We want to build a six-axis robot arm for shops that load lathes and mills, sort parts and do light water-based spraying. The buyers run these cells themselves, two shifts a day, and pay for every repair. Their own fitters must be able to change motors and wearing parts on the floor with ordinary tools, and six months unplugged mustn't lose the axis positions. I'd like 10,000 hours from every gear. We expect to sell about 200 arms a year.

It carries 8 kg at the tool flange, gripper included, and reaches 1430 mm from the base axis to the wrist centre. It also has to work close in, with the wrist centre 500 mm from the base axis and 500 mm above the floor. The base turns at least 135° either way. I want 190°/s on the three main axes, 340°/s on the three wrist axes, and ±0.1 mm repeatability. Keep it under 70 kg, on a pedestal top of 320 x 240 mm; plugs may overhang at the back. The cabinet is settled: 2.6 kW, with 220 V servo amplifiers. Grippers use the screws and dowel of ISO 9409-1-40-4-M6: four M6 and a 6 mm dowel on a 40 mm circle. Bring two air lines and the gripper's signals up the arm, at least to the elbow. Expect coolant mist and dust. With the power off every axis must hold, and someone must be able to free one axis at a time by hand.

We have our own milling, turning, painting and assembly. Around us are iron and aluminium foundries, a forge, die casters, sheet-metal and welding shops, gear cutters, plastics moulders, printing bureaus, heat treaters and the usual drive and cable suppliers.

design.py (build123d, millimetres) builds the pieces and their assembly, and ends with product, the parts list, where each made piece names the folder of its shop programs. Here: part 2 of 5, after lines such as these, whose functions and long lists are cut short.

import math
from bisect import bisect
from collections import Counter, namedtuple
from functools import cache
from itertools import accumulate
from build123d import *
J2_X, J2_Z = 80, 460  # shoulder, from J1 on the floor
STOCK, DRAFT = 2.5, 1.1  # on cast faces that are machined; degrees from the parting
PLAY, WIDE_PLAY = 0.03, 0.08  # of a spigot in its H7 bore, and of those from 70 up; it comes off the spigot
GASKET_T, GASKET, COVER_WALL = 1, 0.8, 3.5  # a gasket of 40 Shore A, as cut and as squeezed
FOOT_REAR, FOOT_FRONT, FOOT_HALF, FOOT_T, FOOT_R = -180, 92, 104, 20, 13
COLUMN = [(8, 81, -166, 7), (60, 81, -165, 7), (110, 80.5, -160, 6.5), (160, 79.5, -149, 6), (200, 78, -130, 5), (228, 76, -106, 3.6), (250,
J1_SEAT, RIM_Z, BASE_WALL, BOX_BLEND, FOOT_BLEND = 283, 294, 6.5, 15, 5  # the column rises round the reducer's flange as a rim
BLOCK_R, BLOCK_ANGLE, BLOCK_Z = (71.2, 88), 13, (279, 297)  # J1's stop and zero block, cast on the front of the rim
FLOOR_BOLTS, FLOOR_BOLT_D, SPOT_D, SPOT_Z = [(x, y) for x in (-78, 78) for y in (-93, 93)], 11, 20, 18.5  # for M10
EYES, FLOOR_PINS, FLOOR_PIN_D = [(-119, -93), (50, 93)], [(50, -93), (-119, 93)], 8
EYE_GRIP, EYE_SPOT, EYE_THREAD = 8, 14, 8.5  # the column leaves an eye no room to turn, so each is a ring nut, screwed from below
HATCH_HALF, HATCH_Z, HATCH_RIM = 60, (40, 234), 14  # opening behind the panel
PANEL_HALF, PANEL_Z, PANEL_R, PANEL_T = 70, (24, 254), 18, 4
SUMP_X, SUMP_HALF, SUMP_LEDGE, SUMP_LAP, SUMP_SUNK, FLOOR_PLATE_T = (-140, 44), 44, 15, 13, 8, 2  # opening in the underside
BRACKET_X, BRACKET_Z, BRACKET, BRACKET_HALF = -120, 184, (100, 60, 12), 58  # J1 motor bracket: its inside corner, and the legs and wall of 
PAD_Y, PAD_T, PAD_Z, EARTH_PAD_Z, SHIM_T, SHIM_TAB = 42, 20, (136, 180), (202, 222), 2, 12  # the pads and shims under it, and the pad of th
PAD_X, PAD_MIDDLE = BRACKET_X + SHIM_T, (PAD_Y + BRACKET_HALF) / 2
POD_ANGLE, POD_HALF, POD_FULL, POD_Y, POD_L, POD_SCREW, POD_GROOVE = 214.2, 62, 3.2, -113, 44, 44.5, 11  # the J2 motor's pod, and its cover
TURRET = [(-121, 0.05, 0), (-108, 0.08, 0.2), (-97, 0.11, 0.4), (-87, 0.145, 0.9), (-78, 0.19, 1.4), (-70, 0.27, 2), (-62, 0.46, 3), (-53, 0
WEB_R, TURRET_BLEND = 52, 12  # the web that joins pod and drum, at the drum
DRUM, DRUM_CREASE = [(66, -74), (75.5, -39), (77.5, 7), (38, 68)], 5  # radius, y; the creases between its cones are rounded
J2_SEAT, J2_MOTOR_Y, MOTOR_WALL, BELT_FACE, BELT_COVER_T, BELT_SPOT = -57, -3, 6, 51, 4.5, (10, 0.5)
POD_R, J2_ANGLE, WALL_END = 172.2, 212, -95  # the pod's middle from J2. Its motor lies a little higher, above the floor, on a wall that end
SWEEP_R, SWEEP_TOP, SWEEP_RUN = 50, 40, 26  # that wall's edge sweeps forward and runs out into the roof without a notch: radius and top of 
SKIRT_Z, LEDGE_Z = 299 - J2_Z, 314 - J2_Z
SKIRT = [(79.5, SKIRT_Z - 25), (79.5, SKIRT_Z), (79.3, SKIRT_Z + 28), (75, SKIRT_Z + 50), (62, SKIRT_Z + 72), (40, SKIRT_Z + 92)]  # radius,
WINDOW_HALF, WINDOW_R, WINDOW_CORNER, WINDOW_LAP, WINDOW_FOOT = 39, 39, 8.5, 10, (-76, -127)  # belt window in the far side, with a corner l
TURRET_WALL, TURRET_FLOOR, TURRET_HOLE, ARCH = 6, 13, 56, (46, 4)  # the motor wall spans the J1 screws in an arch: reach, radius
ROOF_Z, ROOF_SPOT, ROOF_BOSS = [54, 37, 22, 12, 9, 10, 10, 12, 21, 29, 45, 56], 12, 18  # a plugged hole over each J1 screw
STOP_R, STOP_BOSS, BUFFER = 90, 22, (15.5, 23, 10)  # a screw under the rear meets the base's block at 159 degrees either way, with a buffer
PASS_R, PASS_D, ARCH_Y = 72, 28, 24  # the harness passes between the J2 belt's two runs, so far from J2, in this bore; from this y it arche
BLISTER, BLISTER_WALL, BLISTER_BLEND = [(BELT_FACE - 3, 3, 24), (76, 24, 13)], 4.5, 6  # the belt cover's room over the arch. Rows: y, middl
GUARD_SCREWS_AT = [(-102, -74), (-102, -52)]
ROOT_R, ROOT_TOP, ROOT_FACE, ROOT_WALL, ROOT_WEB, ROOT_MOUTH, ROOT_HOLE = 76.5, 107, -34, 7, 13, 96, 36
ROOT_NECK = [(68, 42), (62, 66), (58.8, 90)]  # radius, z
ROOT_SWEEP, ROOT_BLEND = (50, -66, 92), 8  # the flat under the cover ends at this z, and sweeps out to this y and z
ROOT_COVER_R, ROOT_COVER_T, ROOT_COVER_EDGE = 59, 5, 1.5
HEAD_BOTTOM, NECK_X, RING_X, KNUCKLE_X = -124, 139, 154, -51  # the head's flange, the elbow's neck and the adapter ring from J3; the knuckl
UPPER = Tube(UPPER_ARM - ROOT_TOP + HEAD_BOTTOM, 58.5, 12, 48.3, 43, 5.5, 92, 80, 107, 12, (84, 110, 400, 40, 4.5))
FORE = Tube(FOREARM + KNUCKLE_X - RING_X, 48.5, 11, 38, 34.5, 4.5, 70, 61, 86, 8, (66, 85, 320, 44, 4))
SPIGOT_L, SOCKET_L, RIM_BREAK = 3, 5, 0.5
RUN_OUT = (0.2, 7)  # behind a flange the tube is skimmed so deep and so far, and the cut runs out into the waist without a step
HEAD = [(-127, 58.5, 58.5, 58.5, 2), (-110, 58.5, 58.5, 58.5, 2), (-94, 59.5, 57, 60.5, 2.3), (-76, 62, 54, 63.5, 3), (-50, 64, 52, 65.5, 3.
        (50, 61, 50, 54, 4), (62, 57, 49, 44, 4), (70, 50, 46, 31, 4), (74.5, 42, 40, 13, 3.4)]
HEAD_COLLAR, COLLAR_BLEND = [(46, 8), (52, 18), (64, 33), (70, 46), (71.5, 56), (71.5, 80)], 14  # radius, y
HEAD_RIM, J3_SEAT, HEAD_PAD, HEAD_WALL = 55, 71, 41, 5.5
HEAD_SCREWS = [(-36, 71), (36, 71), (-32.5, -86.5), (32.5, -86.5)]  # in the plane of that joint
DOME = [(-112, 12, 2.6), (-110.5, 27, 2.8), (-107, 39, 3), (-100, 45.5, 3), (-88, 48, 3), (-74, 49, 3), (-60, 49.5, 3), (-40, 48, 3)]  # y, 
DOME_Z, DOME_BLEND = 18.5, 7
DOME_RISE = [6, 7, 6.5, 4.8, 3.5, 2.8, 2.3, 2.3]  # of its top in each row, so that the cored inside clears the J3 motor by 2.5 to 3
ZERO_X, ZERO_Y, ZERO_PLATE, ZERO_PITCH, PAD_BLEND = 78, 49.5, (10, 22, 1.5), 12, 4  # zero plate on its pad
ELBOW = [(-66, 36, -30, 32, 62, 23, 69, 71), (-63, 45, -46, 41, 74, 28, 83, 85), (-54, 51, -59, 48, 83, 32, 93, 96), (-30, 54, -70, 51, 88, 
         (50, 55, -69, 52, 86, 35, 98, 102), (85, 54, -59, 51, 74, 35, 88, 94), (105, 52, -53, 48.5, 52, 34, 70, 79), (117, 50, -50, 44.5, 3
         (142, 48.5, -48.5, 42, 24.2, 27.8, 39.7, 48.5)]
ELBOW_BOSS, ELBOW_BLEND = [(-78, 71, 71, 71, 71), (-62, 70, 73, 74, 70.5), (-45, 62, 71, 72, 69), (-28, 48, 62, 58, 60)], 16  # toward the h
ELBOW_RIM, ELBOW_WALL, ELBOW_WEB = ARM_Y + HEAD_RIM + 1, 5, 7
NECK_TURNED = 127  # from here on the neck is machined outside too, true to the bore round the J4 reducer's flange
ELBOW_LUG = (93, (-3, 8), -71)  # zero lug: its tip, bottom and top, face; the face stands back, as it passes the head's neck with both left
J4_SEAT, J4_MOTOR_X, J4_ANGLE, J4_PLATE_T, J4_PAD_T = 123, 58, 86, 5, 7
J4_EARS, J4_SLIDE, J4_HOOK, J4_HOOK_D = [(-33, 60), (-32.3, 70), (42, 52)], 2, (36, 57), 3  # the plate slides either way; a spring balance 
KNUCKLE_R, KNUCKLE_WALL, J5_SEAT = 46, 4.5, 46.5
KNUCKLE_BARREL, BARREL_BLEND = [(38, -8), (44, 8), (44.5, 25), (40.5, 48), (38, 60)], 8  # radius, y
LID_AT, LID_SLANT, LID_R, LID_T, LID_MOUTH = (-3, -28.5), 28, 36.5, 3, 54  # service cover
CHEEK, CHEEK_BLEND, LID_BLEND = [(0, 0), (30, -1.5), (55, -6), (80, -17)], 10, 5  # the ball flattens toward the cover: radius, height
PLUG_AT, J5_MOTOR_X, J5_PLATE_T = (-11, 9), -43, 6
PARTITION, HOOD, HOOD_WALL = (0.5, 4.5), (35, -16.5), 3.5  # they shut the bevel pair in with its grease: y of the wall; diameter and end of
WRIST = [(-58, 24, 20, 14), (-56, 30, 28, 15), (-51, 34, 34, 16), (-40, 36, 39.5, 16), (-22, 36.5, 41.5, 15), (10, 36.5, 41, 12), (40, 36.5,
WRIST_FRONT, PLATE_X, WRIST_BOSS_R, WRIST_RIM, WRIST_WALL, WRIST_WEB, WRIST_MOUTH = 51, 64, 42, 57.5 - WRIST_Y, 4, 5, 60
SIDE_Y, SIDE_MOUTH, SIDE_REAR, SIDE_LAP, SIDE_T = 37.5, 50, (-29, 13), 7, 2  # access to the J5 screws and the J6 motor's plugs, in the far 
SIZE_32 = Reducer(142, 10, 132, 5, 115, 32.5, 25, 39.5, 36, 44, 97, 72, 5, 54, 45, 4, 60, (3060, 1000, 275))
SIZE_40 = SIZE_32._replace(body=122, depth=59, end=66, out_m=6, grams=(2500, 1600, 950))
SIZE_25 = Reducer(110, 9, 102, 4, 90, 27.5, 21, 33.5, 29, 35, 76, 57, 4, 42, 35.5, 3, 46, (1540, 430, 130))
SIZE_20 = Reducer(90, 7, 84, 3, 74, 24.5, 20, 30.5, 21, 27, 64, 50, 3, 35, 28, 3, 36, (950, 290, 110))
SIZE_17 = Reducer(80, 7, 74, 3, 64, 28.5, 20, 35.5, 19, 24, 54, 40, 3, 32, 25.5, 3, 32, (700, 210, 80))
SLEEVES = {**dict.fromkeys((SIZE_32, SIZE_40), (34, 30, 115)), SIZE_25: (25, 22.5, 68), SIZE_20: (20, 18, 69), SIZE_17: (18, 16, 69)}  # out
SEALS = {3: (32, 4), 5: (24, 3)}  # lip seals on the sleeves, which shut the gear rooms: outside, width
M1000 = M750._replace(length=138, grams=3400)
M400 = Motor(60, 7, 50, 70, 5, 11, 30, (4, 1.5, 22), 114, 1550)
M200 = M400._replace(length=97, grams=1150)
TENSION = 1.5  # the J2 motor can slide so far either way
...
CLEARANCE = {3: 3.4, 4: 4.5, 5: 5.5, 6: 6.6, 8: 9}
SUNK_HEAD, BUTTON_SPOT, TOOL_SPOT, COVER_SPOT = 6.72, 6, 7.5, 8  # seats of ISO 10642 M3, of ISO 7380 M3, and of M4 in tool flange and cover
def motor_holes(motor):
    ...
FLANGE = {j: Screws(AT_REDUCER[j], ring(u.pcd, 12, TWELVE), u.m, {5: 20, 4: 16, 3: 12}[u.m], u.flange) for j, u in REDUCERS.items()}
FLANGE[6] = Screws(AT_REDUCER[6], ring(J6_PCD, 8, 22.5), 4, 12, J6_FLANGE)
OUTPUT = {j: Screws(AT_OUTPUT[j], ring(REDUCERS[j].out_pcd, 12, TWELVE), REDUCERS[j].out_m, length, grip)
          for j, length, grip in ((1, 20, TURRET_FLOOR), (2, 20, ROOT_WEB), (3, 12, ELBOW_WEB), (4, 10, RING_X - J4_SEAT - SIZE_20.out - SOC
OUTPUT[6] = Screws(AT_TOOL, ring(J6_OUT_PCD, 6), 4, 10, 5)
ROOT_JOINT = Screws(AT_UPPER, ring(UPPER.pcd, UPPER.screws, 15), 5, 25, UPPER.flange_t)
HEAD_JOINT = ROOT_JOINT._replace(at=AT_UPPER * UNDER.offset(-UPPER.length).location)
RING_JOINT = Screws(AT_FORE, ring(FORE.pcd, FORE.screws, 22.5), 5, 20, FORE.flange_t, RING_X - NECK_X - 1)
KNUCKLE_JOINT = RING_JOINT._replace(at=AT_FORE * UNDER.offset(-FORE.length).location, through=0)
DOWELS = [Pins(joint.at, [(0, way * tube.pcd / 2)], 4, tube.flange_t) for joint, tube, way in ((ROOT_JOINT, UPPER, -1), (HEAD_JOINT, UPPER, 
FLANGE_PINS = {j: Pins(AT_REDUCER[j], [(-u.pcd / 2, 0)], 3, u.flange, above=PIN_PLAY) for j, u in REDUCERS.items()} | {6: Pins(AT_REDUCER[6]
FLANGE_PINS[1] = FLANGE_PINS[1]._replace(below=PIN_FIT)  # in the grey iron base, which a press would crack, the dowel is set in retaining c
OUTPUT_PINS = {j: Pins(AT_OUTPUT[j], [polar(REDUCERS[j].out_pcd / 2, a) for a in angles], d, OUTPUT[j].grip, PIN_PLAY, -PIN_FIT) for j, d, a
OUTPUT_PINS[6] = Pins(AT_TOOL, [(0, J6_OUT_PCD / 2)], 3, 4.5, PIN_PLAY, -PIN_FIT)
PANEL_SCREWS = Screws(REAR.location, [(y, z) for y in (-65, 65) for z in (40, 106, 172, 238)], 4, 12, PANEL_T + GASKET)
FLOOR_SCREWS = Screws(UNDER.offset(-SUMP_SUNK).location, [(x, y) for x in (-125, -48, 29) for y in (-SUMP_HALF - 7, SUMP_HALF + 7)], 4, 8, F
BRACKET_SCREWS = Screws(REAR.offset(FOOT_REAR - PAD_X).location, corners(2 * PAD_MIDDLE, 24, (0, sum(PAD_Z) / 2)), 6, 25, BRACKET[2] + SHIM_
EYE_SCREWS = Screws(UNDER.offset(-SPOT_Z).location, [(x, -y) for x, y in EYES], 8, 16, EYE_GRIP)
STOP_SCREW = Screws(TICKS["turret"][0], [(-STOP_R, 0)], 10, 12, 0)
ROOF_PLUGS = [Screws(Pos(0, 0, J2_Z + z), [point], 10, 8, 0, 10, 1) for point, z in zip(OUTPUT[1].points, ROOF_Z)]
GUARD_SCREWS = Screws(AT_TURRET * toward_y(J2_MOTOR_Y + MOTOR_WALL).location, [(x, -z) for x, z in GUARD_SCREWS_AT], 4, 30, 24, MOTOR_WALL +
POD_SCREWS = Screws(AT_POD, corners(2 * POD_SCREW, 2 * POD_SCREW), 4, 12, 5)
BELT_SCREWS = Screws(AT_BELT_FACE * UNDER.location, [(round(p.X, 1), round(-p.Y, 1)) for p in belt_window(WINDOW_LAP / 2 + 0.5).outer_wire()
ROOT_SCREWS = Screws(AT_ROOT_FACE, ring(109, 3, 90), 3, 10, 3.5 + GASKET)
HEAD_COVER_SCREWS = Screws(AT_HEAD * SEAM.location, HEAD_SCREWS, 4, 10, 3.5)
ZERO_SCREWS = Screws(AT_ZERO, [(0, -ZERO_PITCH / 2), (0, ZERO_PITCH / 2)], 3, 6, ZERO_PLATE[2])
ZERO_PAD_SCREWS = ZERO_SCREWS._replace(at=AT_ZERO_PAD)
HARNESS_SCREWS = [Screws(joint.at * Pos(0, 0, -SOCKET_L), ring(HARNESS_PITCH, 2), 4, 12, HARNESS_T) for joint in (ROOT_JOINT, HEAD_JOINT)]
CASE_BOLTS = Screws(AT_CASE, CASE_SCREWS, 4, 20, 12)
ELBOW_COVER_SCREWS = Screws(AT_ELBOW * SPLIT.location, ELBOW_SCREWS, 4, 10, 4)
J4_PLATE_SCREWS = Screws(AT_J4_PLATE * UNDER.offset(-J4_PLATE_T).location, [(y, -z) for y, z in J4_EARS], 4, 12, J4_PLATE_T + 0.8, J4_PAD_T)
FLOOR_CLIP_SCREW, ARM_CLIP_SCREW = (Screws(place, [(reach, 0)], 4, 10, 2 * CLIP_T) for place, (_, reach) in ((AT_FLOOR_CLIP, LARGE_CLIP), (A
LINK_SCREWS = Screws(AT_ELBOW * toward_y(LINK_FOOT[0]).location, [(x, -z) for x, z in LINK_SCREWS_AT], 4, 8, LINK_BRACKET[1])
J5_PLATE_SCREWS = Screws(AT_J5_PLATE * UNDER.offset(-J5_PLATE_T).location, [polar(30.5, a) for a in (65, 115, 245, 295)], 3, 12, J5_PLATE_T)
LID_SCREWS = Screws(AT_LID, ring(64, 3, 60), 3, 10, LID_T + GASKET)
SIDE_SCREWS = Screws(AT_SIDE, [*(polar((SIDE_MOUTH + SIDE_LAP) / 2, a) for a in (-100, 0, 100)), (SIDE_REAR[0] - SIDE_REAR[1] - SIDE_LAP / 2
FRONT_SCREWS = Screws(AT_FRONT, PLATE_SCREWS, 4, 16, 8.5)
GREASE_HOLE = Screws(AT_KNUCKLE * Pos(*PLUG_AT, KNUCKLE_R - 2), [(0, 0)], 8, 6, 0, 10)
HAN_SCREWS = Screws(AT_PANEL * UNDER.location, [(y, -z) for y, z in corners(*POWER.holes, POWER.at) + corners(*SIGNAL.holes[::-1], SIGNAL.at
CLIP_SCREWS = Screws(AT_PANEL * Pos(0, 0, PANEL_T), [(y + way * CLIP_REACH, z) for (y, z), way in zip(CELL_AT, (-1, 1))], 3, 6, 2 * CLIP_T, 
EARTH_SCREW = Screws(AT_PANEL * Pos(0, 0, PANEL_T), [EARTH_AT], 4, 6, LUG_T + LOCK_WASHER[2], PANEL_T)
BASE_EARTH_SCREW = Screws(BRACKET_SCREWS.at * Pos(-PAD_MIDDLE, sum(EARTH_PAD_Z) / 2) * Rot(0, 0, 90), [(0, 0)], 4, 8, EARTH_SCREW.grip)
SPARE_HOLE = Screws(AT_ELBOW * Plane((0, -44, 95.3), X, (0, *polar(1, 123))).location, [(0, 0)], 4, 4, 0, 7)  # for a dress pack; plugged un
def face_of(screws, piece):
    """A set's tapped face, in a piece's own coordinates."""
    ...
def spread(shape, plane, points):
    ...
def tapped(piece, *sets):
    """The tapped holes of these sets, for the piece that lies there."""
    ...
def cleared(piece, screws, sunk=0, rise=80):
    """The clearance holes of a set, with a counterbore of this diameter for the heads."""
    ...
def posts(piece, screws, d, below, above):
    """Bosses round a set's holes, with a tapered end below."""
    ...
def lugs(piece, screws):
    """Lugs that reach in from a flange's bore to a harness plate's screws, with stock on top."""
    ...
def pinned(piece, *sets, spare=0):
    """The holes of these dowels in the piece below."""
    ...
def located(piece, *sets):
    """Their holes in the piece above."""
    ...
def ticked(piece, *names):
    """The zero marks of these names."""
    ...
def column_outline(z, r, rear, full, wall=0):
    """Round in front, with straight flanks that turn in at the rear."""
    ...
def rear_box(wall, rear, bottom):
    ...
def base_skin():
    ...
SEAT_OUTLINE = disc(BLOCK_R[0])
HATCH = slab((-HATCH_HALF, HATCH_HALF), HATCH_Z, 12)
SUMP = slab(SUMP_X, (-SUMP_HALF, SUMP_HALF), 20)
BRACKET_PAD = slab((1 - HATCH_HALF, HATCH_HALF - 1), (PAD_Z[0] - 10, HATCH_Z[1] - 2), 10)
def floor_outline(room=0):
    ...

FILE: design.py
@cache
def base_room():
    with BuildPart() as room:
        add(lofted(lambda *row: column_outline(*row, BASE_WALL), COLUMN[:-1], 20))
        add(rear_box(BASE_WALL, FOOT_REAR + HATCH_RIM, 5))
        add(beyond(UNDER.offset(-SUMP_LEDGE)), mode=Mode.SUBTRACT)
        add(solid_of([(75, J1_SEAT - 19), (75, J1_SEAT + 9)]), mode=Mode.SUBTRACT)  # the ring that carries the reducer
        for way, heights in ((-1, PAD_Z), (1, PAD_Z), (1, EARTH_PAD_Z)):  # pads for the motor bracket and the earth screw
            add(prism(across_x(PAD_X), slab(sorted((way * PAD_Y, way * 85)), heights, 4), -STOCK, PAD_T), mode=Mode.SUBTRACT)
        add([rod(Plane.XY, SIZE_32.body - 2 * STOCK, J1_SEAT - 30, J1_SEAT + 30), rod(Plane.XY, 2 * (BLOCK_R[0] - STOCK), J1_SEAT + STOCK + 1, J1_SEAT + 30)])
        add(prism(REAR, HATCH, -HATCH_RIM - 2, 10))
        add(prism(Plane.XY, SUMP, -10, SUMP_LEDGE + 2))
    return room.part


def make_base():
    with BuildPart() as base:
        add(base_skin())
        add(base_room(), mode=Mode.SUBTRACT)
        add([beyond(UNDER), beyond(REAR)], mode=Mode.SUBTRACT)
        add([prism(Plane.XY, SEAT_OUTLINE, J1_SEAT, BLOCK_Z[1] + 5), prism(Plane.XY, floor_outline(), -1, SUMP_SUNK), prism(across_x(PAD_X), BRACKET_PAD, -2 * STOCK, 0)], mode=Mode.SUBTRACT)
        add(bored(Plane.XY.offset(J1_SEAT), (SIZE_32.body, 22)), mode=Mode.SUBTRACT)
        with Locations(*((*p, SPOT_Z) for p in FLOOR_BOLTS + EYES)):
            Cylinder(SPOT_D / 2, 10, align=UP, mode=Mode.SUBTRACT)
        for points, d in ((FLOOR_BOLTS, FLOOR_BOLT_D), (FLOOR_PINS, FLOOR_PIN_D)):
            with Locations(*points):
                Cylinder(d / 2, FOOT_T + 2, align=UP, mode=Mode.SUBTRACT)
        add(tapped(AT_BASE, FLANGE[1], PANEL_SCREWS, FLOOR_SCREWS, BRACKET_SCREWS, BASE_EARTH_SCREW) + cleared(AT_BASE, EYE_SCREWS, EYE_SPOT) + pinned(AT_BASE, FLANGE_PINS[1]) + ticked(AT_BASE, "base"), mode=Mode.SUBTRACT)
    return base.part


def turret_outline(y, grown, swell, wall=0):
    """A band drawn round the pod's rounded square and a disc that has come the share 'grown' of the way to J2; its back swells."""
    points, q = [], POD_FULL / (POD_FULL - 1)
    for a in range(214, 575):
        n = Vector(*polar(1, a))
        corner = Vector(*(math.copysign(abs(v) ** (q - 1), v) for v in (n.X, n.Y))) / (abs(n.X) ** q + abs(n.Y) ** q) ** (1 / POD_FULL)
        reach = max(Vector(*POD) + corner * (POD_HALF - wall), Vector(*POD) * (1 - grown) + n * (WEB_R - wall), key=n.dot)
        points.append(reach + n * (swell * (0.68 + 0.54 * math.cos(math.radians(a - 105))) - 1.4 * TAPER * (POD_Y + abs(y))))
    return band(points, y + 0.8 * wall * min(1, 5 * (grown - TURRET[0][1]), (TURRET[-2][0] - y) / 50))


J1_IN_TURRET = Plane((-J2_X, 0, 0))
FLOOR_Z = TURRET_UNDER + TURRET_FLOOR  # the seat of the J1 screws, which stands 1 above the cast floor
J2_MOTOR_PAD = slab(*((middle - 45, middle + 45) for middle in J2_MOTOR), 25.5)
MOTOR_SLOT, MOTOR_HOLE = Pos(*J2_MOTOR) * belted([(*polar(way * TENSION, J2_ANGLE), M1000.pilot / 2 + 0.1) for way in (-1, 1)]), CLEARANCE[M1000.m] + 2 * TENSION  # the motor slides to tension its belt
TURRET_BORE, TURRET_SPOT = [(SIZE_32.body + 3, 6), (SIZE_32.out_d, TURRET_UNDER - SKIRT_Z), (TURRET_HOLE, FLOOR_Z + STOCK + 1 - SKIRT_Z)], 86

NUT_PAD = belted([(x, z, WINDOW_CORNER) for x, z in (GUARD_SCREWS_AT[1], *corners(*[2 * (WINDOW_HALF - WINDOW_CORNER)] * 2, J2_MOTOR)[1:3], (GUARD_SCREWS_AT[0][0], J2_MOTOR[1] + WINDOW_CORNER - WINDOW_HALF))])
ZERO_PAD = Plane(AT_TURRET.inverse() * AT_ZERO_PAD)
ZERO_PAD_FACE = slab((-11, 11), (-24, 16), 8.5)


@cache
def turret_skin():
    with BuildPart() as drum:
        with BuildSketch(Plane((0, 0, 0), -Z, X)) as profile:
            Polygon((0, DRUM[0][1]), *DRUM, (0, DRUM[-1][1]), align=None)
            fillet(profile.vertices().sort_by(Axis.Y)[2:-2], DRUM_CREASE)
        revolve(axis=Axis.Y)
    with BuildPart() as turret:
        add(lofted(turret_outline, TURRET, 28))
        for body in (drum.part, J1_IN_TURRET.location * solid_of(SKIRT, smooth=True)):
            add(body)
            fillet(turret.edges(Select.NEW), TURRET_BLEND)
        add(Solid.make_loft([ZERO_PAD.offset(z) * slab((-half, half), (-tail, half + 6), 2.5).outer_wire() for z, half, tail in ((STOCK, 6, 10), (-10, 6.3, 45), (-60, 7.5, 46))], ruled=True))  # pad of the zero plate
        add(solid_of([(SIZE_40.od / 2 + 1, J2_SEAT - 40), (SIZE_40.od / 2 - 0.5, J2_SEAT - STOCK)], Axis.Y), mode=Mode.SUBTRACT)
        add(prism(across_x(0), Face(Wire.make_polygon([(BELT_FACE + STOCK, LEDGE_Z + STOCK), (100, LEDGE_Z + 1), (100, 100), (BELT_FACE + STOCK, 100)])), -250, 100), mode=Mode.SUBTRACT)
        add([beyond(across_y(POD_Y - STOCK)), drafted(UNDER.offset(STOCK + 1.5 - SKIRT_Z), Y)], mode=Mode.SUBTRACT)
    return turret.part


@cache
def turret_room():
    with BuildPart() as room:
        add(lofted(lambda *row: turret_outline(*row, TURRET_WALL), TURRET[:-1], 20))
        add(solid_of([(SIZE_40.body / 2 + 3, -37), (70, -28), (71, -2), (59, 25), (45, 46)], Axis.Y))
        add(J1_IN_TURRET.location * solid_of([(60, FLOOR_Z - 3), (70, FLOOR_Z + 2), *((r - TURRET_WALL, z - k) for k, (r, z) in enumerate(SKIRT[2:], 1))], smooth=True))
        add([beyond(toward_y(BELT_FACE - 8)), beyond(UNDER.offset(-SKIRT_Z - 8))], mode=Mode.SUBTRACT)
        add(J1_IN_TURRET.location * solid_of([(100, SKIRT_Z), (72, FLOOR_Z - 1), (TURRET_SPOT / 2 + 1, FLOOR_Z - 1), (TURRET_SPOT / 2 - 1.5, FLOOR_Z + 2)]), mode=Mode.SUBTRACT)  # floor
        add(posts(AT_TURRET, STOP_SCREW, STOP_BOSS, 17, 1), mode=Mode.SUBTRACT)
        add(rod(across_y(-40), 2 * 79, 0, 39), mode=Mode.SUBTRACT)  # the ring that carries the reducer
        arch = belted([(x - J2_X, FLOOR_Z - 1.5 + ARCH[1], ARCH[1]) for x in (-ARCH[0], 0)])
        sweep = slab((WALL_END, WALL_END + 3 * SWEEP_R), (SKIRT_Z - SWEEP_R, SWEEP_TOP), SWEEP_R)
        wall = slab((POD[0] - 90, WALL_END + SWEEP_RUN), (POD[1] - 80, SWEEP_TOP + 5), 5) - arch - sweep
        add(prism(across_y(J2_MOTOR_Y), wall.face(), -MOTOR_WALL - 1.5, 1.5), mode=Mode.SUBTRACT)  # motor wall
        add(posts(AT_TURRET, POD_SCREWS, 10, 11, 10) + [boss for plug in ROOF_PLUGS for boss in posts(AT_TURRET, plug, ROOF_BOSS, 3.5, 25)], mode=Mode.SUBTRACT)
        add(rod(across_y(0), SIZE_40.body + 4, 0, 35))  # keeps the roof's bosses off the reducer
        add([rod(across_y(-30), SIZE_40.body - 2 * STOCK, 0, 45), rod(across_y(J2_MOTOR_Y, *J2_MOTOR), M1000.pilot - 4, -MOTOR_WALL - 5, 5), prism(across_y(BELT_FACE), belt_window(), -8, 10)])
        add(J1_IN_TURRET.location * solid_of([(SIZE_32.out_d / 2 - STOCK, SKIRT_Z - 12), (SIZE_32.out_d / 2 - STOCK, TURRET_UNDER - STOCK), (TURRET_HOLE / 2 - STOCK, TURRET_UNDER - STOCK), (TURRET_HOLE / 2 - STOCK, FLOOR_Z + 8)]))
    return room.part


@cache
def make_turret():
    under = flipped(J1_IN_TURRET.offset(SKIRT_Z))
    with BuildPart() as turret:
        add(turret_skin())
        add(turret_room(), mode=Mode.SUBTRACT)
        add([beyond(across_y(POD_Y)), beyond(under), Solid.make_box(400, 60, 300, Plane((-280, BELT_FACE, LEDGE_Z)))], mode=Mode.SUBTRACT)
        add([rod(across_y(J2_SEAT), SIZE_40.od + 4, 0, 30), rod(J1_IN_TURRET, TURRET_SPOT, FLOOR_Z, FLOOR_Z + 4), prism(ZERO_PAD, ZERO_PAD_FACE, 0, 2 * STOCK)], mode=Mode.SUBTRACT)
        add([bored(across_y(J2_SEAT), (SIZE_40.body, 21)), bored(under, *TURRET_BORE)], mode=Mode.SUBTRACT)
        add([prism(across_y(J2_MOTOR_Y), J2_MOTOR_PAD, 0, 3), prism(across_y(J2_MOTOR_Y + MOTOR_WALL), NUT_PAD, -3, 0)], mode=Mode.SUBTRACT)
        with BuildSketch(across_y(J2_MOTOR_Y)):
            add(MOTOR_SLOT)
            with Locations(J2_MOTOR), Locations(*motor_holes(M1000)):
                Circle(MOTOR_HOLE / 2)
        extrude(amount=-MOTOR_WALL, mode=Mode.SUBTRACT)
        add([spot for plug in ROOF_PLUGS for spot in spread(rod(Plane.XY, ROOF_SPOT, 0, 25), face_of(plug, AT_TURRET), plug.points)], mode=Mode.SUBTRACT)
        add(tapped(AT_TURRET, FLANGE[2], POD_SCREWS, BELT_SCREWS, GUARD_SCREWS, ZERO_PAD_SCREWS, STOP_SCREW, *ROOF_PLUGS) + cleared(AT_TURRET, OUTPUT[1]), mode=Mode.SUBTRACT)
        add(pinned(AT_TURRET, FLANGE_PINS[2]) + located(AT_TURRET, OUTPUT_PINS[1]) + ticked(AT_TURRET, "turret"), mode=Mode.SUBTRACT)
    return turret.part


@cache
def root_skin(wall=0):
    ball = [polar(ROOT_R - wall, a) for a in range(-75, 16, 15)]
    top, (start, out, end) = ROOT_TOP + 3, ROOT_SWEEP
    with BuildPart() as root:
        add(turned([(0, wall - ROOT_R), *ball, *((r - wall, z) for r, z in ROOT_NECK), (UPPER.flange_r - wall, top), (0, top)], smooth=(0, len(ball) + len(ROOT_NECK) + 1)))
        flat = ROOT_FACE + (wall + 4 if wall else -1.5)
        with BuildSketch(across_x(0)):  # the flat round the cover sweeps out to the flange
            with BuildLine():
                side = Polyline((out + wall, end + wall), (-90, end + wall), (-90, -90), (flat, -90), (flat, start))
                TangentArc(side @ 1, side @ 0, tangent=(0, 1))
            make_face()
        extrude(amount=90, both=True, mode=Mode.SUBTRACT)
        back = ROOT_BACK - ROOT_WEB - 1.5 if wall else ROOT_BACK + 3 + STOCK  # the flat toward the reducer runs out likewise
        add(prism(across_x(0), Face(Wire.make_polygon([(back, -90), (90, -90), (90, ROOT_R + 70), (back, ROOT_R + 2)])), -90, 90), mode=Mode.SUBTRACT)
        if not wall:
            fillet([edge for edge in root.edges() if edge.geom_type != GeomType.LINE and abs((edge @ 0.5).Y) > 30 and (edge @ 0.5).Z < ROOT_TOP - 7], ROOT_BLEND)
        add(drafted(Plane.XY.offset(ROOT_TOP + STOCK), Y), mode=Mode.SUBTRACT)
    return root.part


@cache
def root_room():
    with BuildPart() as room:
        add(root_skin(ROOT_WALL))
        add(beyond(Plane.XY.offset(ROOT_TOP - 18)), mode=Mode.SUBTRACT)
        add([solid_of([(28, 66), (UPPER.bore / 2, 84), (UPPER.bore / 2, ROOT_TOP + 8)]), rod(across_y(ROOT_FACE), ROOT_MOUTH, -14, 8), rod(toward_y(ROOT_BACK), SLEEVES[SIZE_40][1], -20, 12)])
        add(lugs(AT_ROOT, HARNESS_SCREWS[0]), mode=Mode.SUBTRACT)
    return room.part


def make_arm_root():
    with BuildPart() as root:
        add(root_skin())
        add(root_room(), mode=Mode.SUBTRACT)
        add([beyond(Plane.XY.offset(ROOT_TOP)), rod(toward_y(ROOT_BACK + 3), 2 * ROOT_R, 0, 10), rod(across_y(ROOT_FACE), 2 * ROOT_COVER_R + 3, 0, 12), rod(across_y(ROOT_BACK - ROOT_WEB), 2 * 43, 0, 5)], mode=Mode.SUBTRACT)
        add([bored(Plane.XY.offset(ROOT_TOP), (UPPER.spigot, SOCKET_L)), bored(toward_y(ROOT_BACK + 3), (SIZE_40.out_d, 3), (ROOT_HOLE, ROOT_WEB + 4))], mode=Mode.SUBTRACT)
        add(tapped(AT_ROOT, ROOT_JOINT, ROOT_SCREWS, HARNESS_SCREWS[0]) + cleared(AT_ROOT, OUTPUT[2]) + pinned(AT_ROOT, DOWELS[0]) + located(AT_ROOT, OUTPUT_PINS[2]) + ticked(AT_ROOT, "root"), mode=Mode.SUBTRACT)
    return root.part


def waisted(tube, wall=0):
    """A waisted tube with a long oval hollow on either side, which is deepest at its nose and runs out."""
    start, nose, end, half, depth = tube.hollow
    radius = lambda z: tube.waist_r - wall + (tube.end_r - tube.waist_r) * ((2 * z - tube.length) / (tube.length - 2 * tube.flange_t)) ** 2

    def scoop(z):
        points = []
        for k in range(-11, 12):
            inside = min(max((1 - math.hypot(k / 9, max(0, 1 - (z - start) / nose))) / 0.36, 0), 1)
            sunk = (depth + 1) * inside * inside * (3 - 2 * inside) * min(1, (end - z) / (end - start - nose))
            points.append((*polar(radius(z) + 1 - sunk, k / 9 * half - 90), z))
        return Wire([Edge.make_spline(points, parameters=list(range(len(points)))), *Wire.make_polygon([points[-1], (tube.end_r, -2 * tube.end_r, z), (-tube.end_r, -2 * tube.end_r, z), points[0]], close=False).edges()])

    with BuildPart() as body:
        reach = tube.flange_t + (9 if wall else -1)
        add(solid_of([(radius(z), z) for z in (reach, tube.length / 2, tube.length - reach)], smooth=True))
        cutter = Solid.make_loft([scoop(start - 3 + (end - start + 3) * (k / 24) ** 1.6) for k in range(25)])
        add([cutter, cutter.rotate(Axis.Z, 180)], mode=Mode.SUBTRACT)
    return body.part


def both_ends(tube):
    return Plane.XY, UNDER.offset(-tube.length)


@cache
def tube_skin(tube):
    with BuildPart() as skin:
        add(waisted(tube))
        add([end.location * solid_of([(tube.bore / 2 - 2, -SPIGOT_L - STOCK), (tube.flange_r + 2, -SPIGOT_L - 1), (tube.flange_r + 2, tube.flange_t + 2), (tube.end_r - 2, tube.flange_t + 2.8)]) for end in both_ends(tube)])
    return skin.part


@cache
def tube_room(tube):
    with BuildPart() as room:
        add(waisted(tube, tube.wall))
        add([rod(end, tube.bore, -SPIGOT_L - 8, tube.flange_t + 11) for end in both_ends(tube)])
    return room.part


def flanged_tube(tube, at, joints, dowels):
    r, t, s, neck = tube.flange_r, tube.flange_t, (tube.spigot - WIDE_PLAY) / 2, tube.end_r - RUN_OUT[0]
    with BuildPart() as part:
        add(tube_skin(tube))
        add(tube_room(tube), mode=Mode.SUBTRACT)
        for end in both_ends(tube):  # spigot, face, rim and the seat of the screw heads
            add(end.location * turned([(0, -10), (0, -SPIGOT_L), (s - 0.5, -SPIGOT_L), (s, 0.5 - SPIGOT_L), (s, 0), (r - RIM_BREAK, 0), (r, RIM_BREAK), (r, t - RIM_BREAK), (r - RIM_BREAK, t),
                                       (neck, t), (neck, t + RUN_OUT[1]), (r + 5, t + RUN_OUT[1]), (r + 5, -10)]), mode=Mode.SUBTRACT)
        add([hole for joint in joints for hole in cleared(at, joint)] + located(at, *dowels), mode=Mode.SUBTRACT)
    return part.part


def make_upper_tube():
    return flanged_tube(UPPER, AT_UPPER, (ROOT_JOINT, HEAD_JOINT), DOWELS[:2])


def make_forearm_tube():
    return flanged_tube(FORE, AT_FORE, (RING_JOINT, KNUCKLE_JOINT), DOWELS[2:])


def head_body(wall=0):
    rows = [(z - wall * min(1, max(0, z - 30) / 40), outer - wall, inner - wall, half - wall * (1 if z < 65 else 0.5), full) for z, outer, inner, half, full in HEAD]
    return lofted(lambda z, outer, inner, half, full: oval(Plane((0, 0, z), Y, Z), -outer, inner, -half, half, full, TAPER * min(1.5, full - 2)), rows, 22)


def dome(wall=0):
    rows = [(*row, rise) for row, rise in zip(DOME, DOME_RISE)]
    return lofted(lambda y, h, full, rise: oval(across_y(y + wall * min(1, (50 - h) / 15), z=DOME_Z), wall - h, h - wall, wall - h, h + rise - wall, full), rows, 16)


HEAD_TURNED = 88  # the rim is faced out to this radius
CASE_FOOT = slab((-M400.frame / 2 - 1.5, M400.frame / 2 + 1.5), (-CASE_END - 1.5, CASE_END + 1.5), 10.2)


@cache
def head_skin():
    with BuildPart() as head:
        add(head_body())
        add(solid_of(HEAD_COLLAR, Axis.Y, True))
        fillet(head.edges(Select.NEW), COLLAR_BLEND)
        add(prism(toward_y(HEAD_RIM), disc(HEAD_TURNED - 1.5) - disc(SIZE_25.od / 2 + 1.5), 0, 50) & drafted(toward_y(HEAD_RIM + STOCK + 0.7), X), mode=Mode.SUBTRACT)
        add(Solid.make_loft([across_x(x) * slab((ZERO_Y - 7 - g, HEAD_RIM + 1.5 + g / 10), (-13 - g, 13 + g), 3 + g).outer_wire() for x, g in ((ZERO_X + 2, 0), (60, 4))]))  # pad of the zero plate, high enough to carry the riser
        fillet(head.edges(Select.NEW), PAD_BLEND)
        add([drafted(UNDER.offset(STOCK - HEAD_BOTTOM), X), drafted(toward_y(J3_SEAT + STOCK), X), drafted(Plane.XY.offset(HEAD[-1][0] - 0.1), X)], mode=Mode.SUBTRACT)
    return head.part


@cache
def head_room():
    with BuildPart() as room:
        add(head_body(HEAD_WALL))
        add(rod(toward_y(HEAD_PAD - 2), 2 * 72, 0, 30), mode=Mode.SUBTRACT)  # the wall that carries reducer and gear case
        add(beyond(UNDER.offset(-HEAD_BOTTOM - 18)), mode=Mode.SUBTRACT)
        add(posts(AT_HEAD, HEAD_COVER_SCREWS, 11, 11, 8), mode=Mode.SUBTRACT)
        add([rod(Plane.XY, UPPER.bore, HEAD_BOTTOM - 8, HEAD_BOTTOM + 25), rod(toward_y(HEAD_PAD - 6), SIZE_25.body - 2 * STOCK, 0, 45)])
        add(lugs(AT_HEAD, HARNESS_SCREWS[1]), mode=Mode.SUBTRACT)
    return room.part


@cache
def make_arm_head():
    nose = SIZE_25.od / 2
    with BuildPart() as head:
        add(head_skin())
        add(head_room(), mode=Mode.SUBTRACT)
        add([beyond(SEAM), beyond(UNDER.offset(-HEAD_BOTTOM)), beyond(across_x(ZERO_X))], mode=Mode.SUBTRACT)
        add([turned([(0, J3_SEAT), (nose, J3_SEAT), (nose, HEAD_RIM), (HEAD_TURNED, HEAD_RIM), (HEAD_TURNED, 90), (0, 90)], Axis.Y), prism(across_y(HEAD_PAD), CASE_FOOT, 0, 30)], mode=Mode.SUBTRACT)
        add([bored(toward_y(J3_SEAT), (SIZE_25.body, J3_SEAT - HEAD_PAD + 3)), bored(UNDER.offset(-HEAD_BOTTOM), (UPPER.spigot, SOCKET_L))], mode=Mode.SUBTRACT)
        add(tapped(AT_HEAD, FLANGE[3], HEAD_JOINT, HEAD_COVER_SCREWS, ZERO_SCREWS, CASE_BOLTS, HARNESS_SCREWS[1]) + pinned(AT_HEAD, DOWELS[1], FLANGE_PINS[3]), mode=Mode.SUBTRACT)
    return head.part


def elbow_outline(x, half, belly, y1, z1, y2, z2, crown):
    """A round belly, flanks that lean in from the parting, a bevel on either side, a crowned roof."""
    at, lean = lambda y, z: Vector(x, y, z), TAPER * (1 + max(0, -50 - x) / 8)
    lower = [at(half * c, belly * s) for c, s in (polar(1, a) for a in range(0, 181, 30))]
    bevel = Vector(z2 - z1, y1 - y2) * 0.055 + Vector(y1 + y2, z1 + z2) / 2
    flanks = [Edge.make_tangent_arc(at(way * half, 0), (0, -way * lean, 1), at(way * y1, z1)) for way in (1, -1)]
    return Wire([flanks[0].reversed(), Edge.make_spline(lower, [Vector(0, -lean * belly, way * belly) * (math.pi / 6) for way in (1, -1)], parameters=list(range(7)), scale=False), flanks[1],
                 Edge.make_three_point_arc(at(-y1, z1), at(-bevel.X, bevel.Y), at(-y2, z2)),
                 Edge.make_three_point_arc(at(-y2, z2), at(0, crown), at(y2, z2)),
                 Edge.make_three_point_arc(at(y2, z2), at(bevel.X, bevel.Y), at(y1, z1))])


def elbow_body(wall=0):
    rows = [(x + wall * (0.8 if x < -50 else -0.6 if x > 80 else 0), half - wall, belly + wall, y1 - wall * 0.9, z1 - wall * 0.45, y2 - wall * 0.45, z2 - wall * 0.9, crown - wall) for x, half, belly, y1, z1, y2, z2, crown in ELBOW]
    return lofted(elbow_outline, rows, 22)


@cache
def elbow_blend():
    with BuildPart() as elbow:
        add(elbow_body())
        add(lofted(lambda y, rear, front, low, top: oval(across_y(y), -rear, front, -low, top), ELBOW_BOSS, 8))
        fillet(elbow.edges(Select.NEW), ELBOW_BLEND)
    return elbow.part


@cache
def elbow_skin():
    tip, (low, high), face = ELBOW_LUG
    with BuildPart() as elbow:
        add(elbow_blend())
        add(Solid.make_loft([across_y(y) * slab((60, tip + g), (low - g / 2, high + g / 2), 3 + g / 2).outer_wire() for y, g in ((face, 0), (-40, 4))]))
        fillet(elbow.edges(Select.NEW), PAD_BLEND)
        add(solid_of([(FORE.flange_r - 2, NECK_TURNED + 0.2), (FORE.flange_r + 2, NECK_TURNED + 1.5), (FORE.flange_r + 2, NECK_X + STOCK + 1)], Axis.X))
        add([drafted(across_y(ELBOW_RIM - STOCK - 0.7), Z), drafted(across_x(NECK_X + STOCK), Z)], mode=Mode.SUBTRACT)
    return elbow.part


@cache
def elbow_room():
    with BuildPart() as room:
        add(elbow_body(ELBOW_WALL))
        add(solid_of([(68, -60), (63, -43), (50, ELBOW_BACK + ELBOW_WEB), (38, ELBOW_BACK + ELBOW_WEB + 2)], Axis.Y), mode=Mode.SUBTRACT)  # the web on the J3 output
        add(rod(across_x(J4_SEAT - 15), 2 * 47, 0, 50), mode=Mode.SUBTRACT)  # the ring that carries the J4 reducer
        add(posts(AT_ELBOW, ELBOW_COVER_SCREWS, 13, 10, 8), mode=Mode.SUBTRACT)
        add(posts(AT_ELBOW, LINK_SCREWS, LINK_SPOT - 1.5, 9, 1.5), mode=Mode.SUBTRACT)  # posts for the connectors' bracket
        for y, z, half in ((-46, 65, 10.5), (55, 52, 8)):  # pads for the J4 motor plate
            add(prism(across_x(J4_MOTOR_X + J4_PLATE_T), slab((y - 19, y + 19), (z - half, z + half), 6), -1.5, J4_PAD_T), mode=Mode.SUBTRACT)
        add([rod(across_x(J4_SEAT - 20), SIZE_20.body - 2 * STOCK, 0, 45), rod(across_y(-20), SLEEVES[SIZE_25][1], 0, 40)])
        add(solid_of([(SIZE_25.od / 2, ELBOW_RIM - 10), (SIZE_25.od / 2 - 1, ELBOW_BACK - 10), (34, ELBOW_BACK - 6), (33, ELBOW_BACK - STOCK)], Axis.Y))
    return room.part


ELBOW_BORE = [(d, ELBOW_BACK - ELBOW_RIM + deeper) for d, deeper in ((SIZE_25.od + 4, -7), (SIZE_25.body + 4, -3), (SIZE_25.out_d, 0), (SLEEVES[SIZE_25][1] + 4.5, 10))]
NECK_BORE, ELBOW_SPOT = [(SIZE_20.od + 0.6, NECK_X - J4_SEAT), (SIZE_20.body, NECK_X - J4_SEAT + 17)], 68
LINK_SPOT = 10
J4_SLOTS = [[Vector(*ear) + Vector(*polar(way * J4_SLIDE, J4_ANGLE)) for ear, way in zip(ears, (-1, 1))] for ears in (J4_EARS[:2], J4_EARS[2:] * 2)]  # two screws share the first
J4_PLATE = slab(*((middle - M200.frame / 2, middle + M200.frame / 2) for middle in J4_MOTOR), 5) + [belted([(low.X, low.Y, 5.5), (high.X, high.Y, 5.5), (0, 62, 16)][::way]) for (low, high), way in zip(J4_SLOTS, (-1, 1))]
J4_PLATE_PAD = Plane((J4_MOTOR_X + J4_PLATE_T, 0, 0), X, -Y), slab((-21, 0), (27, 86), 10.2), -70, 41  # milled from the far side; it ends below the roof's bevel

@cache
def make_elbow_housing():
    with BuildPart() as elbow:
        add(elbow_skin())
        add(elbow_room(), mode=Mode.SUBTRACT)
        add([beyond(SPLIT), beyond(across_y(ELBOW_RIM)), beyond(across_x(NECK_X))], mode=Mode.SUBTRACT)
        add(prism(across_x(NECK_TURNED), disc(FORE.flange_r + 10) - disc(FORE.flange_r), 0, NECK_X - NECK_TURNED + 1), mode=Mode.SUBTRACT)
        add([bored(across_y(ELBOW_RIM), *ELBOW_BORE), bored(across_x(NECK_X), *NECK_BORE)], mode=Mode.SUBTRACT)
        add([rod(toward_y(ELBOW_BACK + ELBOW_WEB), ELBOW_SPOT, 0, 8), prism(*J4_PLATE_PAD), *spread(rod(Plane.XY, LINK_SPOT, 0, 3), face_of(LINK_SCREWS, AT_ELBOW), LINK_SCREWS.points)], mode=Mode.SUBTRACT)
        add(tapped(AT_ELBOW, FLANGE[4], ELBOW_COVER_SCREWS, J4_PLATE_SCREWS, LINK_SCREWS, SPARE_HOLE) + cleared(AT_ELBOW, OUTPUT[3]), mode=Mode.SUBTRACT)
        add(pinned(AT_ELBOW, FLANGE_PINS[4]) + located(AT_ELBOW, OUTPUT_PINS[3]) + ticked(AT_ELBOW, "lug", "neck"), mode=Mode.SUBTRACT)
    return elbow.part


KNUCKLE_SOCKET, GREASE_SPOT = (FORE.spigot, J5_MOTOR_X + J5_PLATE_T - KNUCKLE_X), 10
SEAL_BORE = [SEALS[5], (SLEEVES[SIZE_17][0] + 2, PARTITION[1] + 3)]
SEAL_CORED = SEAL_BORE[1][0] - 2 * STOCK  # the partition's only opening; through it the core of the grease room carries that of the cable room


def liner_outline(more=0):
    y, z, r = LINER
    return belted([(y, way * z, r + more) for way in (-1, 1)])


LINER_WAY = across_x(KNUCKLE_X), liner_outline(LINER_PLAY), KNUCKLE_SOCKET[1], HOOD[1] + HOOD_WALL - KNUCKLE_X


def knuckle_ball(wall=0):
    r, back = KNUCKLE_R - wall, KNUCKLE_X - 3
    with BuildPart() as ball:
        add(turned([(0, back), (FORE.flange_r - wall, back), (r + 1.5, -35), (r + 0.2, -10), *(polar(r, a) for a in (15, 35, 55, 75)), (0, r)], Axis.X, (1, 8)))
        add(solid_of([(r - wall, y) for r, y in KNUCKLE_BARREL], Axis.Y, True))
        fillet(ball.edges(Select.NEW), BARREL_BLEND)
        add(LID.location * Pos(-5, 0, -wall) * turned([*CHEEK, (CHEEK[-1][0], 30), (0, 30)], smooth=(0, len(CHEEK) - 1)), mode=Mode.SUBTRACT)
        fillet(ball.edges(Select.NEW), CHEEK_BLEND - wall)
    return ball.part


@cache
def knuckle_skin():
    with BuildPart() as knuckle:
        add(knuckle_ball())
        add(LID.location * solid_of([(LID_R - 2, -26), (LID_R + 1, -12), (LID_R + 0.5, 25)], smooth=True))
        fillet(knuckle.edges(Select.NEW), LID_BLEND)
        add([drafted(plane.offset(STOCK), Z) for plane in (LID, toward_y(J5_SEAT), flipped(across_x(KNUCKLE_X)))], mode=Mode.SUBTRACT)
    return knuckle.part


@cache
def knuckle_room():
    with BuildPart() as room:
        add(knuckle_ball(KNUCKLE_WALL))
        add([beyond(toward_y(J5_SEAT - 11)), beyond(flipped(across_x(J5_MOTOR_X + J5_PLATE_T + 9))), beyond(LID.offset(-10))], mode=Mode.SUBTRACT)
        add(solid_of([(5, KNUCKLE_R - 12), (8, KNUCKLE_R - 8), (9, KNUCKLE_R)], Axis((*PLUG_AT, 0), Z)), mode=Mode.SUBTRACT)
        add([rod(toward_y(20), SIZE_17.body - 2 * STOCK, 0, 35), rod(across_x(KNUCKLE_X - 8), 52, 0, KNUCKLE_SOCKET[1] + 8 - STOCK), rod(LID, LID_MOUTH, -32, 8)])
        floor, (pinion, end) = J5_MOTOR_X + J5_PLATE_T - STOCK, HOOD
        add([prism(toward_y(0), slab((floor, 60), (-60, 60), 1), *PARTITION), rod(toward_y(0), SEALS[5][0] + 6, -2, 1)], mode=Mode.SUBTRACT)
        add(solid_of([(pinion / 2 + HOOD_WALL, floor), (pinion / 2 + HOOD_WALL, end + 1), (pinion / 2 + 1, end + HOOD_WALL)], Axis.X) & beyond(across_y(PARTITION[1] - 1)), mode=Mode.SUBTRACT)
        add([rod(across_x(0), pinion, floor - 2, end), rod(toward_y(0), SEAL_CORED, -3, PARTITION[1] + 1)])
    return room.part


def make_knuckle():
    with BuildPart() as knuckle:
        add(knuckle_skin())
        add(knuckle_room(), mode=Mode.SUBTRACT)
        add([beyond(LID), beyond(flipped(across_x(KNUCKLE_X))), rod(toward_y(J5_SEAT), SIZE_17.od + 6, 0, 10), rod(face_of(GREASE_HOLE, AT_KNUCKLE), GREASE_SPOT, 0, 4), prism(*LINER_WAY)], mode=Mode.SUBTRACT)
        add([bored(toward_y(J5_SEAT), (SIZE_17.body, SIZE_17.depth + 1)), bored(flipped(across_x(KNUCKLE_X)), KNUCKLE_SOCKET), bored(toward_y(PARTITION[1]), *SEAL_BORE, lead=0.3, rise=1)], mode=Mode.SUBTRACT)
        add(tapped(AT_KNUCKLE, FLANGE[5], KNUCKLE_JOINT, LID_SCREWS, J5_PLATE_SCREWS, GREASE_HOLE) + pinned(AT_KNUCKLE, DOWELS[3], FLANGE_PINS[5]) + ticked(AT_KNUCKLE, "knuckle"), mode=Mode.SUBTRACT)
    return knuckle.part


def wrist_outline(half, high, corner):
    """Flat sides with draft, a crowned top and bottom, round corners."""
    edges, edge = [], half - TAPER * high
    for way in (1, -1):
        edges += Wire.make_polygon([(way * edge, way * (1 - high)), (way * half, 0), (way * edge, way * (high - 1))], close=False).edges()
        edges.append(Edge.make_three_point_arc((way * edge, way * (high - 1)), (0, way * (high + half / 24)), (-way * edge, way * (high - 1))))
    outline = Face(Wire(edges))
    return outline.fillet_2d(corner, [v for v in outline.vertices() if v.Y])


def wrist_body(wall=0):
    return lofted(lambda x, half, high, corner: across_x(x) * wrist_outline(half - wall, high - wall, corner - wall / 2).outer_wire(), [(x + wall * min(1, max(0, -30 - x) / 24), *rest) for x, *rest in WRIST], 16)


def side_opening(lap=0):
    return belted([(0, 0, SIDE_MOUTH / 2 + lap), (SIDE_REAR[0], 0, SIDE_REAR[1] + lap)])


@cache
def wrist_skin():
    with BuildPart() as wrist:
        add(wrist_body())
        add(solid_of([(WRIST_BOSS_R - 1, WRIST_RIM - 3), (WRIST_BOSS_R, WRIST_RIM + 7), (30, -18)], Axis.Y))
        add(Solid.make_loft([toward_y(y) * side_opening(SIDE_LAP + g).outer_wire() for y, g in ((28, 2), (SIDE_Y + 3, 1))]))
        add([drafted(plane, Z) for plane in (across_y(WRIST_RIM - 2), toward_y(SIDE_Y + 2), across_x(WRIST_FRONT + 2), flipped(across_x(WRIST[0][0] + 0.1)))], mode=Mode.SUBTRACT)
        add(Solid.make_loft([across_y(y) * slab((36, 49.5 + g), (-3 - g, 5 + g), 3).outer_wire() for y, g in ((WRIST_RIM - 1, 0), (-34, 0.5))]))  # zero lug
    return wrist.part


@cache
def wrist_room():
    with BuildPart() as room:
        add(wrist_body(WRIST_WALL))
        add(beyond(across_x(WRIST_FRONT - 14)), mode=Mode.SUBTRACT)
        add([solid_of([(40, -40), (35, WRIST_BACK + WRIST_WEB - 2), (26, WRIST_BACK + WRIST_WEB + 1.5)], Axis.Y), Solid.make_loft([toward_y(y) * side_opening(SIDE_LAP + g).outer_wire() for y, g in ((28.5, 0), (36, 3))])], mode=Mode.SUBTRACT)
        add([rod(across_x(30), WRIST_MOUTH - 2 * STOCK, 0, 32), prism(toward_y(22), belted([(0, 0, SIDE_MOUTH / 2 - 2), (SIDE_REAR[0], 0, SIDE_REAR[1])]), 0, 25)])
    return room.part


WRIST_BORE = [(d, WRIST_BACK - WRIST_RIM + deeper) for d, deeper in ((SIZE_17.body + 2, -3), (SIZE_17.out_d, 0), (SLEEVES[SIZE_17][1] + 9, 8))]
SIDE_BORE = SIDE_MOUTH, SIDE_Y - WRIST_BACK - WRIST_WEB


def make_wrist_housing():
    with BuildPart() as wrist:
        add(wrist_skin())
        add(wrist_room(), mode=Mode.SUBTRACT)
        add([beyond(across_x(WRIST_FRONT)), beyond(across_y(WRIST_RIM)), beyond(toward_y(SIDE_Y))], mode=Mode.SUBTRACT)
        add([bored(across_y(WRIST_RIM), *WRIST_BORE), bored(toward_y(SIDE_Y), SIDE_BORE)], mode=Mode.SUBTRACT)
        add(bored(across_x(WRIST_FRONT), (WRIST_MOUTH, 15)), mode=Mode.SUBTRACT)
        add(tapped(AT_WRIST, FRONT_SCREWS, SIDE_SCREWS) + cleared(AT_WRIST, OUTPUT[5]) + located(AT_WRIST, OUTPUT_PINS[5]) + ticked(AT_WRIST, "wrist"), mode=Mode.SUBTRACT)
    return wrist.part


# ---------------------------------------------------------------- covers and gaskets
def pod_body(wall=0):
    rows = [(-3 - wall, POD_HALF + 0.2, 0), (POD_L - 22, POD_HALF - 1, 0), (POD_L - 7, POD_HALF - 2.5, 15), (POD_L - 2, POD_HALF - 5, 45), (POD_L, POD_HALF - 10, 90)]  # height, half size, slope
    rows = [(z - polar(wall, slope)[1], h - polar(wall, slope)[0]) for z, h, slope in rows]
    return lofted(lambda z, h: oval(Plane.XY.offset(z), -h, h, -h, h, POD_FULL), rows, 20)


def pod_grooves(d, floor):
    return [Solid.make_loft([Plane.XY.offset(z) * belted([(x, y, r), (1.3 * x, 1.3 * y, r + 3)]).outer_wire() for z, r in ((floor, d / 2), (POD_L + 1, d / 2 + 1.2))]) for x, y in POD_SCREWS.points]


def motor_cover_skin():
    return pod_body() - pod_grooves(POD_GROOVE, POD_SCREWS.grip + 1.5)


def motor_cover_room():
    return pod_body(COVER_WALL) - pod_grooves(POD_GROOVE + 2 * COVER_WALL, -8)


def make_motor_cover():
    """The square cover of the J2 motor, with a groove down each corner for its screw."""
    with BuildPart() as cover:
        add(motor_cover_skin())
        add(motor_cover_room(), mode=Mode.SUBTRACT)
        add([*cleared(AT_POD, POD_SCREWS, COVER_SPOT), beyond(UNDER.offset(-GASKET))], mode=Mode.SUBTRACT)
    return cover.part


HEAD_NOTCHES = [((x, y), (1.15 * x, 1.15 * y)) for x, y in HEAD_SCREWS[:2]]  # the seats of the upper screws run out to the edge


@cache
def head_cover_skin():
    with BuildPart() as cover:
        add(head_body())
        add(dome())
        fillet(cover.edges(Select.NEW), DOME_BLEND)
        add([drafted(plane, X) for plane in (across_y(DOME[0][0] + 0.7), Plane.XY.offset(HEAD[-1][0] - 0.1), flipped(SEAM.offset(-20)))], mode=Mode.SUBTRACT)
    return cover.part


@cache
def head_cover_room():
    with BuildPart() as room:
        add([head_body(COVER_WALL), dome(COVER_WALL)])
        add([*posts(AT_HEAD, HEAD_COVER_SCREWS, 11, 4, 30), beyond(flipped(SEAM.offset(-10)))], mode=Mode.SUBTRACT)
    return room.part


def make_head_cover():
    """The outer side of the arm head, with a dome over the J3 motor."""
    with BuildPart() as cover:
        add(head_cover_skin())
        add(head_cover_room(), mode=Mode.SUBTRACT)
        add([beyond(flipped(SEAM.offset(GASKET))), *cleared(AT_HEAD, HEAD_COVER_SCREWS, COVER_SPOT)], mode=Mode.SUBTRACT)
        add([prism(SEAM, belted([(*end, COVER_SPOT / 2) for end in ends]), HEAD_COVER_SCREWS.grip, 30) for ends in HEAD_NOTCHES], mode=Mode.SUBTRACT)
    return cover.part


ELBOW_END = flipped(across_x(ELBOW[0][0]))


@cache
def elbow_cover_skin():
    with BuildPart() as cover:
        add(elbow_skin())
        extrude(Face(elbow_outline(*ELBOW[0])), STOCK + 1, -X)
        add(drafted(ELBOW_END.offset(STOCK + 0.9), Z), mode=Mode.SUBTRACT)
    return cover.part


@cache
def elbow_cover_room():
    with BuildPart() as room:
        add(elbow_body(COVER_WALL))
        add([beyond(ELBOW_END.offset(-PANEL_T)), *posts(AT_ELBOW, ELBOW_COVER_SCREWS, 14, 4, 45)], mode=Mode.SUBTRACT)
    return room.part


def make_elbow_cover():
    """The rear of the elbow, with the outlets for air and signals in its flat end."""
    with BuildPart() as cover:
        add(elbow_blend())
        add(beyond(flipped(SPLIT.offset(GASKET))), mode=Mode.SUBTRACT)
        add(elbow_cover_room(), mode=Mode.SUBTRACT)
        for hole in cleared(AT_ELBOW, ELBOW_COVER_SCREWS, COVER_SPOT, 60):
            add(hole, mode=Mode.SUBTRACT)
        for points, d in ((AIR_OUT, AIR_D), ([SIGNAL_OUT], SOCKET_D)):
            add(spread(rod(Plane.XY, d + 0.4, -1, PANEL_T + 1), flipped(ELBOW_END), points), mode=Mode.SUBTRACT)
    return cover.part


def holed_plate(outline, thickness, *holes):
    """A flat piece on z = 0, with sets of (points, diameter)."""
    with BuildPart() as plate:
        with BuildSketch():
            add(outline)
            for points, d in holes:
                with Locations(*points):
                    Circle(d / 2, mode=Mode.SUBTRACT)
        extrude(amount=thickness)
    return plate.part


def seen_from(place, screws):
    """Where a set's screws pass through the plane of a flat piece."""
    return [tuple((place.inverse() * screws.at * Pos(*point)).position)[:2] for point in screws.points]


def passing(place, screws):
    return seen_from(place, screws), CLEARANCE[screws.m]


AT_BELT_COVER = AT_BELT_FACE * Pos(0, 0, -GASKET - BELT_COVER_T) * Rot(0, 0, J2_ANGLE)


def blister(wall=0):
    """Over the harness's arch, on the cover whose outside is z = 0."""
    def outline(y, inset, r):
        return Plane.XY.offset(BELT_FACE + GASKET + BELT_COVER_T - y - wall) * belted([(u, 0, r + 0.55 * wall) for u in (inset, PASS_R - inset)]).outer_wire()

    with BuildPart() as body:
        add(Solid.make_loft([outline(*row) for row in BLISTER], ruled=True))
        fillet(body.faces().sort_by(Axis.Z)[0].edges(), BLISTER_BLEND + wall)
    return body.part


@cache
def belt_cover_skin():
    joint = BELT_COVER_T + STOCK
    with BuildPart() as cover:
        add(Solid.make_loft([Plane.XY.offset(z) * Rot(0, 0, -J2_ANGLE) * belt_window(WINDOW_LAP + (z - BELT_COVER_T) * TAPER).outer_wire() for z in (0, joint)], ruled=True))
        add(blister(BLISTER_WALL))
        fillet([edge for edge in cover.edges(Select.NEW) if edge.center().Z < 1], BLISTER_BLEND)
    return cover.part


def make_belt_cover():
    with BuildPart() as cover:
        add(belt_cover_skin())
        add([blister(), beyond(Plane.XY.offset(BELT_COVER_T)), *cleared(AT_BELT_COVER, BELT_SCREWS, BELT_SPOT[0], 3)], mode=Mode.SUBTRACT)
    return cover.part


def make_root_cover():
    with BuildPart() as cover:
        Cylinder(ROOT_COVER_R, ROOT_COVER_T, align=UP)
        fillet(cover.edges().sort_by(Axis.Z)[-1], ROOT_COVER_EDGE)
        with Locations(Plane.XY.offset(ROOT_COVER_T)), Locations(*ROOT_SCREWS.points):
            CounterBoreHole(CLEARANCE[3] / 2, BUTTON_SPOT / 2, ROOT_COVER_T + GASKET - ROOT_SCREWS.grip)
    return cover.part


def make_knuckle_cover():
    with BuildPart() as cover:
        Cylinder(LID_R, LID_T, align=UP)
        chamfer(cover.edges().sort_by(Axis.Z)[-1], 0.5)
        with Locations(Plane.XY.offset(LID_T)), Locations(*LID_SCREWS.points):
            CounterSinkHole(CLEARANCE[3] / 2, SUNK_HEAD / 2, counter_sink_angle=90)
    return cover.part


def make_wrist_cover():
    return holed_plate(side_opening(SIDE_LAP), SIDE_T, passing(AT_SIDE, SIDE_SCREWS))


def rim_of(casting, at, screws):
    """A casting's machined rim under a cover, as a flat face."""
    plane = face_of(screws, at)
    faces = [plane.to_local_coords(face) for face in casting.faces().filter_by(GeomType.PLANE).filter_by(plane)]
    return max((face for face in faces if abs(face.center().Z) < 0.01), key=lambda face: face.area)


def gasket(outline, screws):
    return holed_plate(outline, GASKET_T, passing(screws.at, screws))


def make_panel_gasket():
    return gasket(PANEL - HATCH, PANEL_SCREWS)


def make_floor_gasket():
    return gasket(floor_outline(-0.5) - SUMP, FLOOR_SCREWS)


def make_motor_gasket():
    return gasket(rim_of(make_turret(), AT_TURRET, POD_SCREWS), POD_SCREWS)


def make_belt_gasket():
    return gasket((belt_window(WINDOW_LAP) - belt_window()).rotate(Axis.X, 180), BELT_SCREWS)


def make_root_gasket():
    return gasket(disc(ROOT_COVER_R) - disc(ROOT_MOUTH / 2), ROOT_SCREWS)


def make_head_gasket():
    return gasket(rim_of(make_arm_head(), AT_HEAD, HEAD_COVER_SCREWS), HEAD_COVER_SCREWS)


def make_elbow_gasket():
    return gasket(rim_of(make_elbow_housing(), AT_ELBOW, ELBOW_COVER_SCREWS), ELBOW_COVER_SCREWS)


def make_knuckle_gasket():
    return gasket(disc(LID_R) - disc(LID_MOUTH / 2), LID_SCREWS)


def make_wrist_gasket():
    return gasket(side_opening(SIDE_LAP) - side_opening(), SIDE_SCREWS)


# ---------------------------------------------------------------- plates and brackets
PANEL = slab((-PANEL_HALF, PANEL_HALF), PANEL_Z, PANEL_R)
STANDOFFS = corners(*BOARD_HOLES, BOARD_AT)
PANEL_THREADS = HAN_SCREWS, CLIP_SCREWS, EARTH_SCREW


def make_connector_panel():
    cuts = [Pos(*han.at) * Rot(0, 0, han.turn) * Face(Wire.make_polygon(corners(*han.cut))) for han in (POWER, SIGNAL)]
    threads = [(seen_from(AT_PANEL, screws), screws.m) for screws in PANEL_THREADS]
    return holed_plate(PANEL - cuts, PANEL_T, passing(AT_PANEL, PANEL_SCREWS), (AIR, AIR_D + 0.2), (SOCKETS, SOCKET_D + 0.2), ([BUTTON_AT], BUTTON_D + 0.2), (STANDOFFS, STANDOFF_D), *threads)


def make_floor_plate():
    """It carries the clip in which the twist of J1 ends."""
    return holed_plate(floor_outline(-0.5), FLOOR_PLATE_T, passing(AT_FLOOR_PLATE, FLOOR_SCREWS), (seen_from(AT_FLOOR_PLATE, FLOOR_CLIP_SCREW), FLOOR_STANDOFF[0]))


BRACKET_PILOT = Plane(AT_BRACKET.inverse() * AT_MOTOR[1]).offset(BRACKET[2])
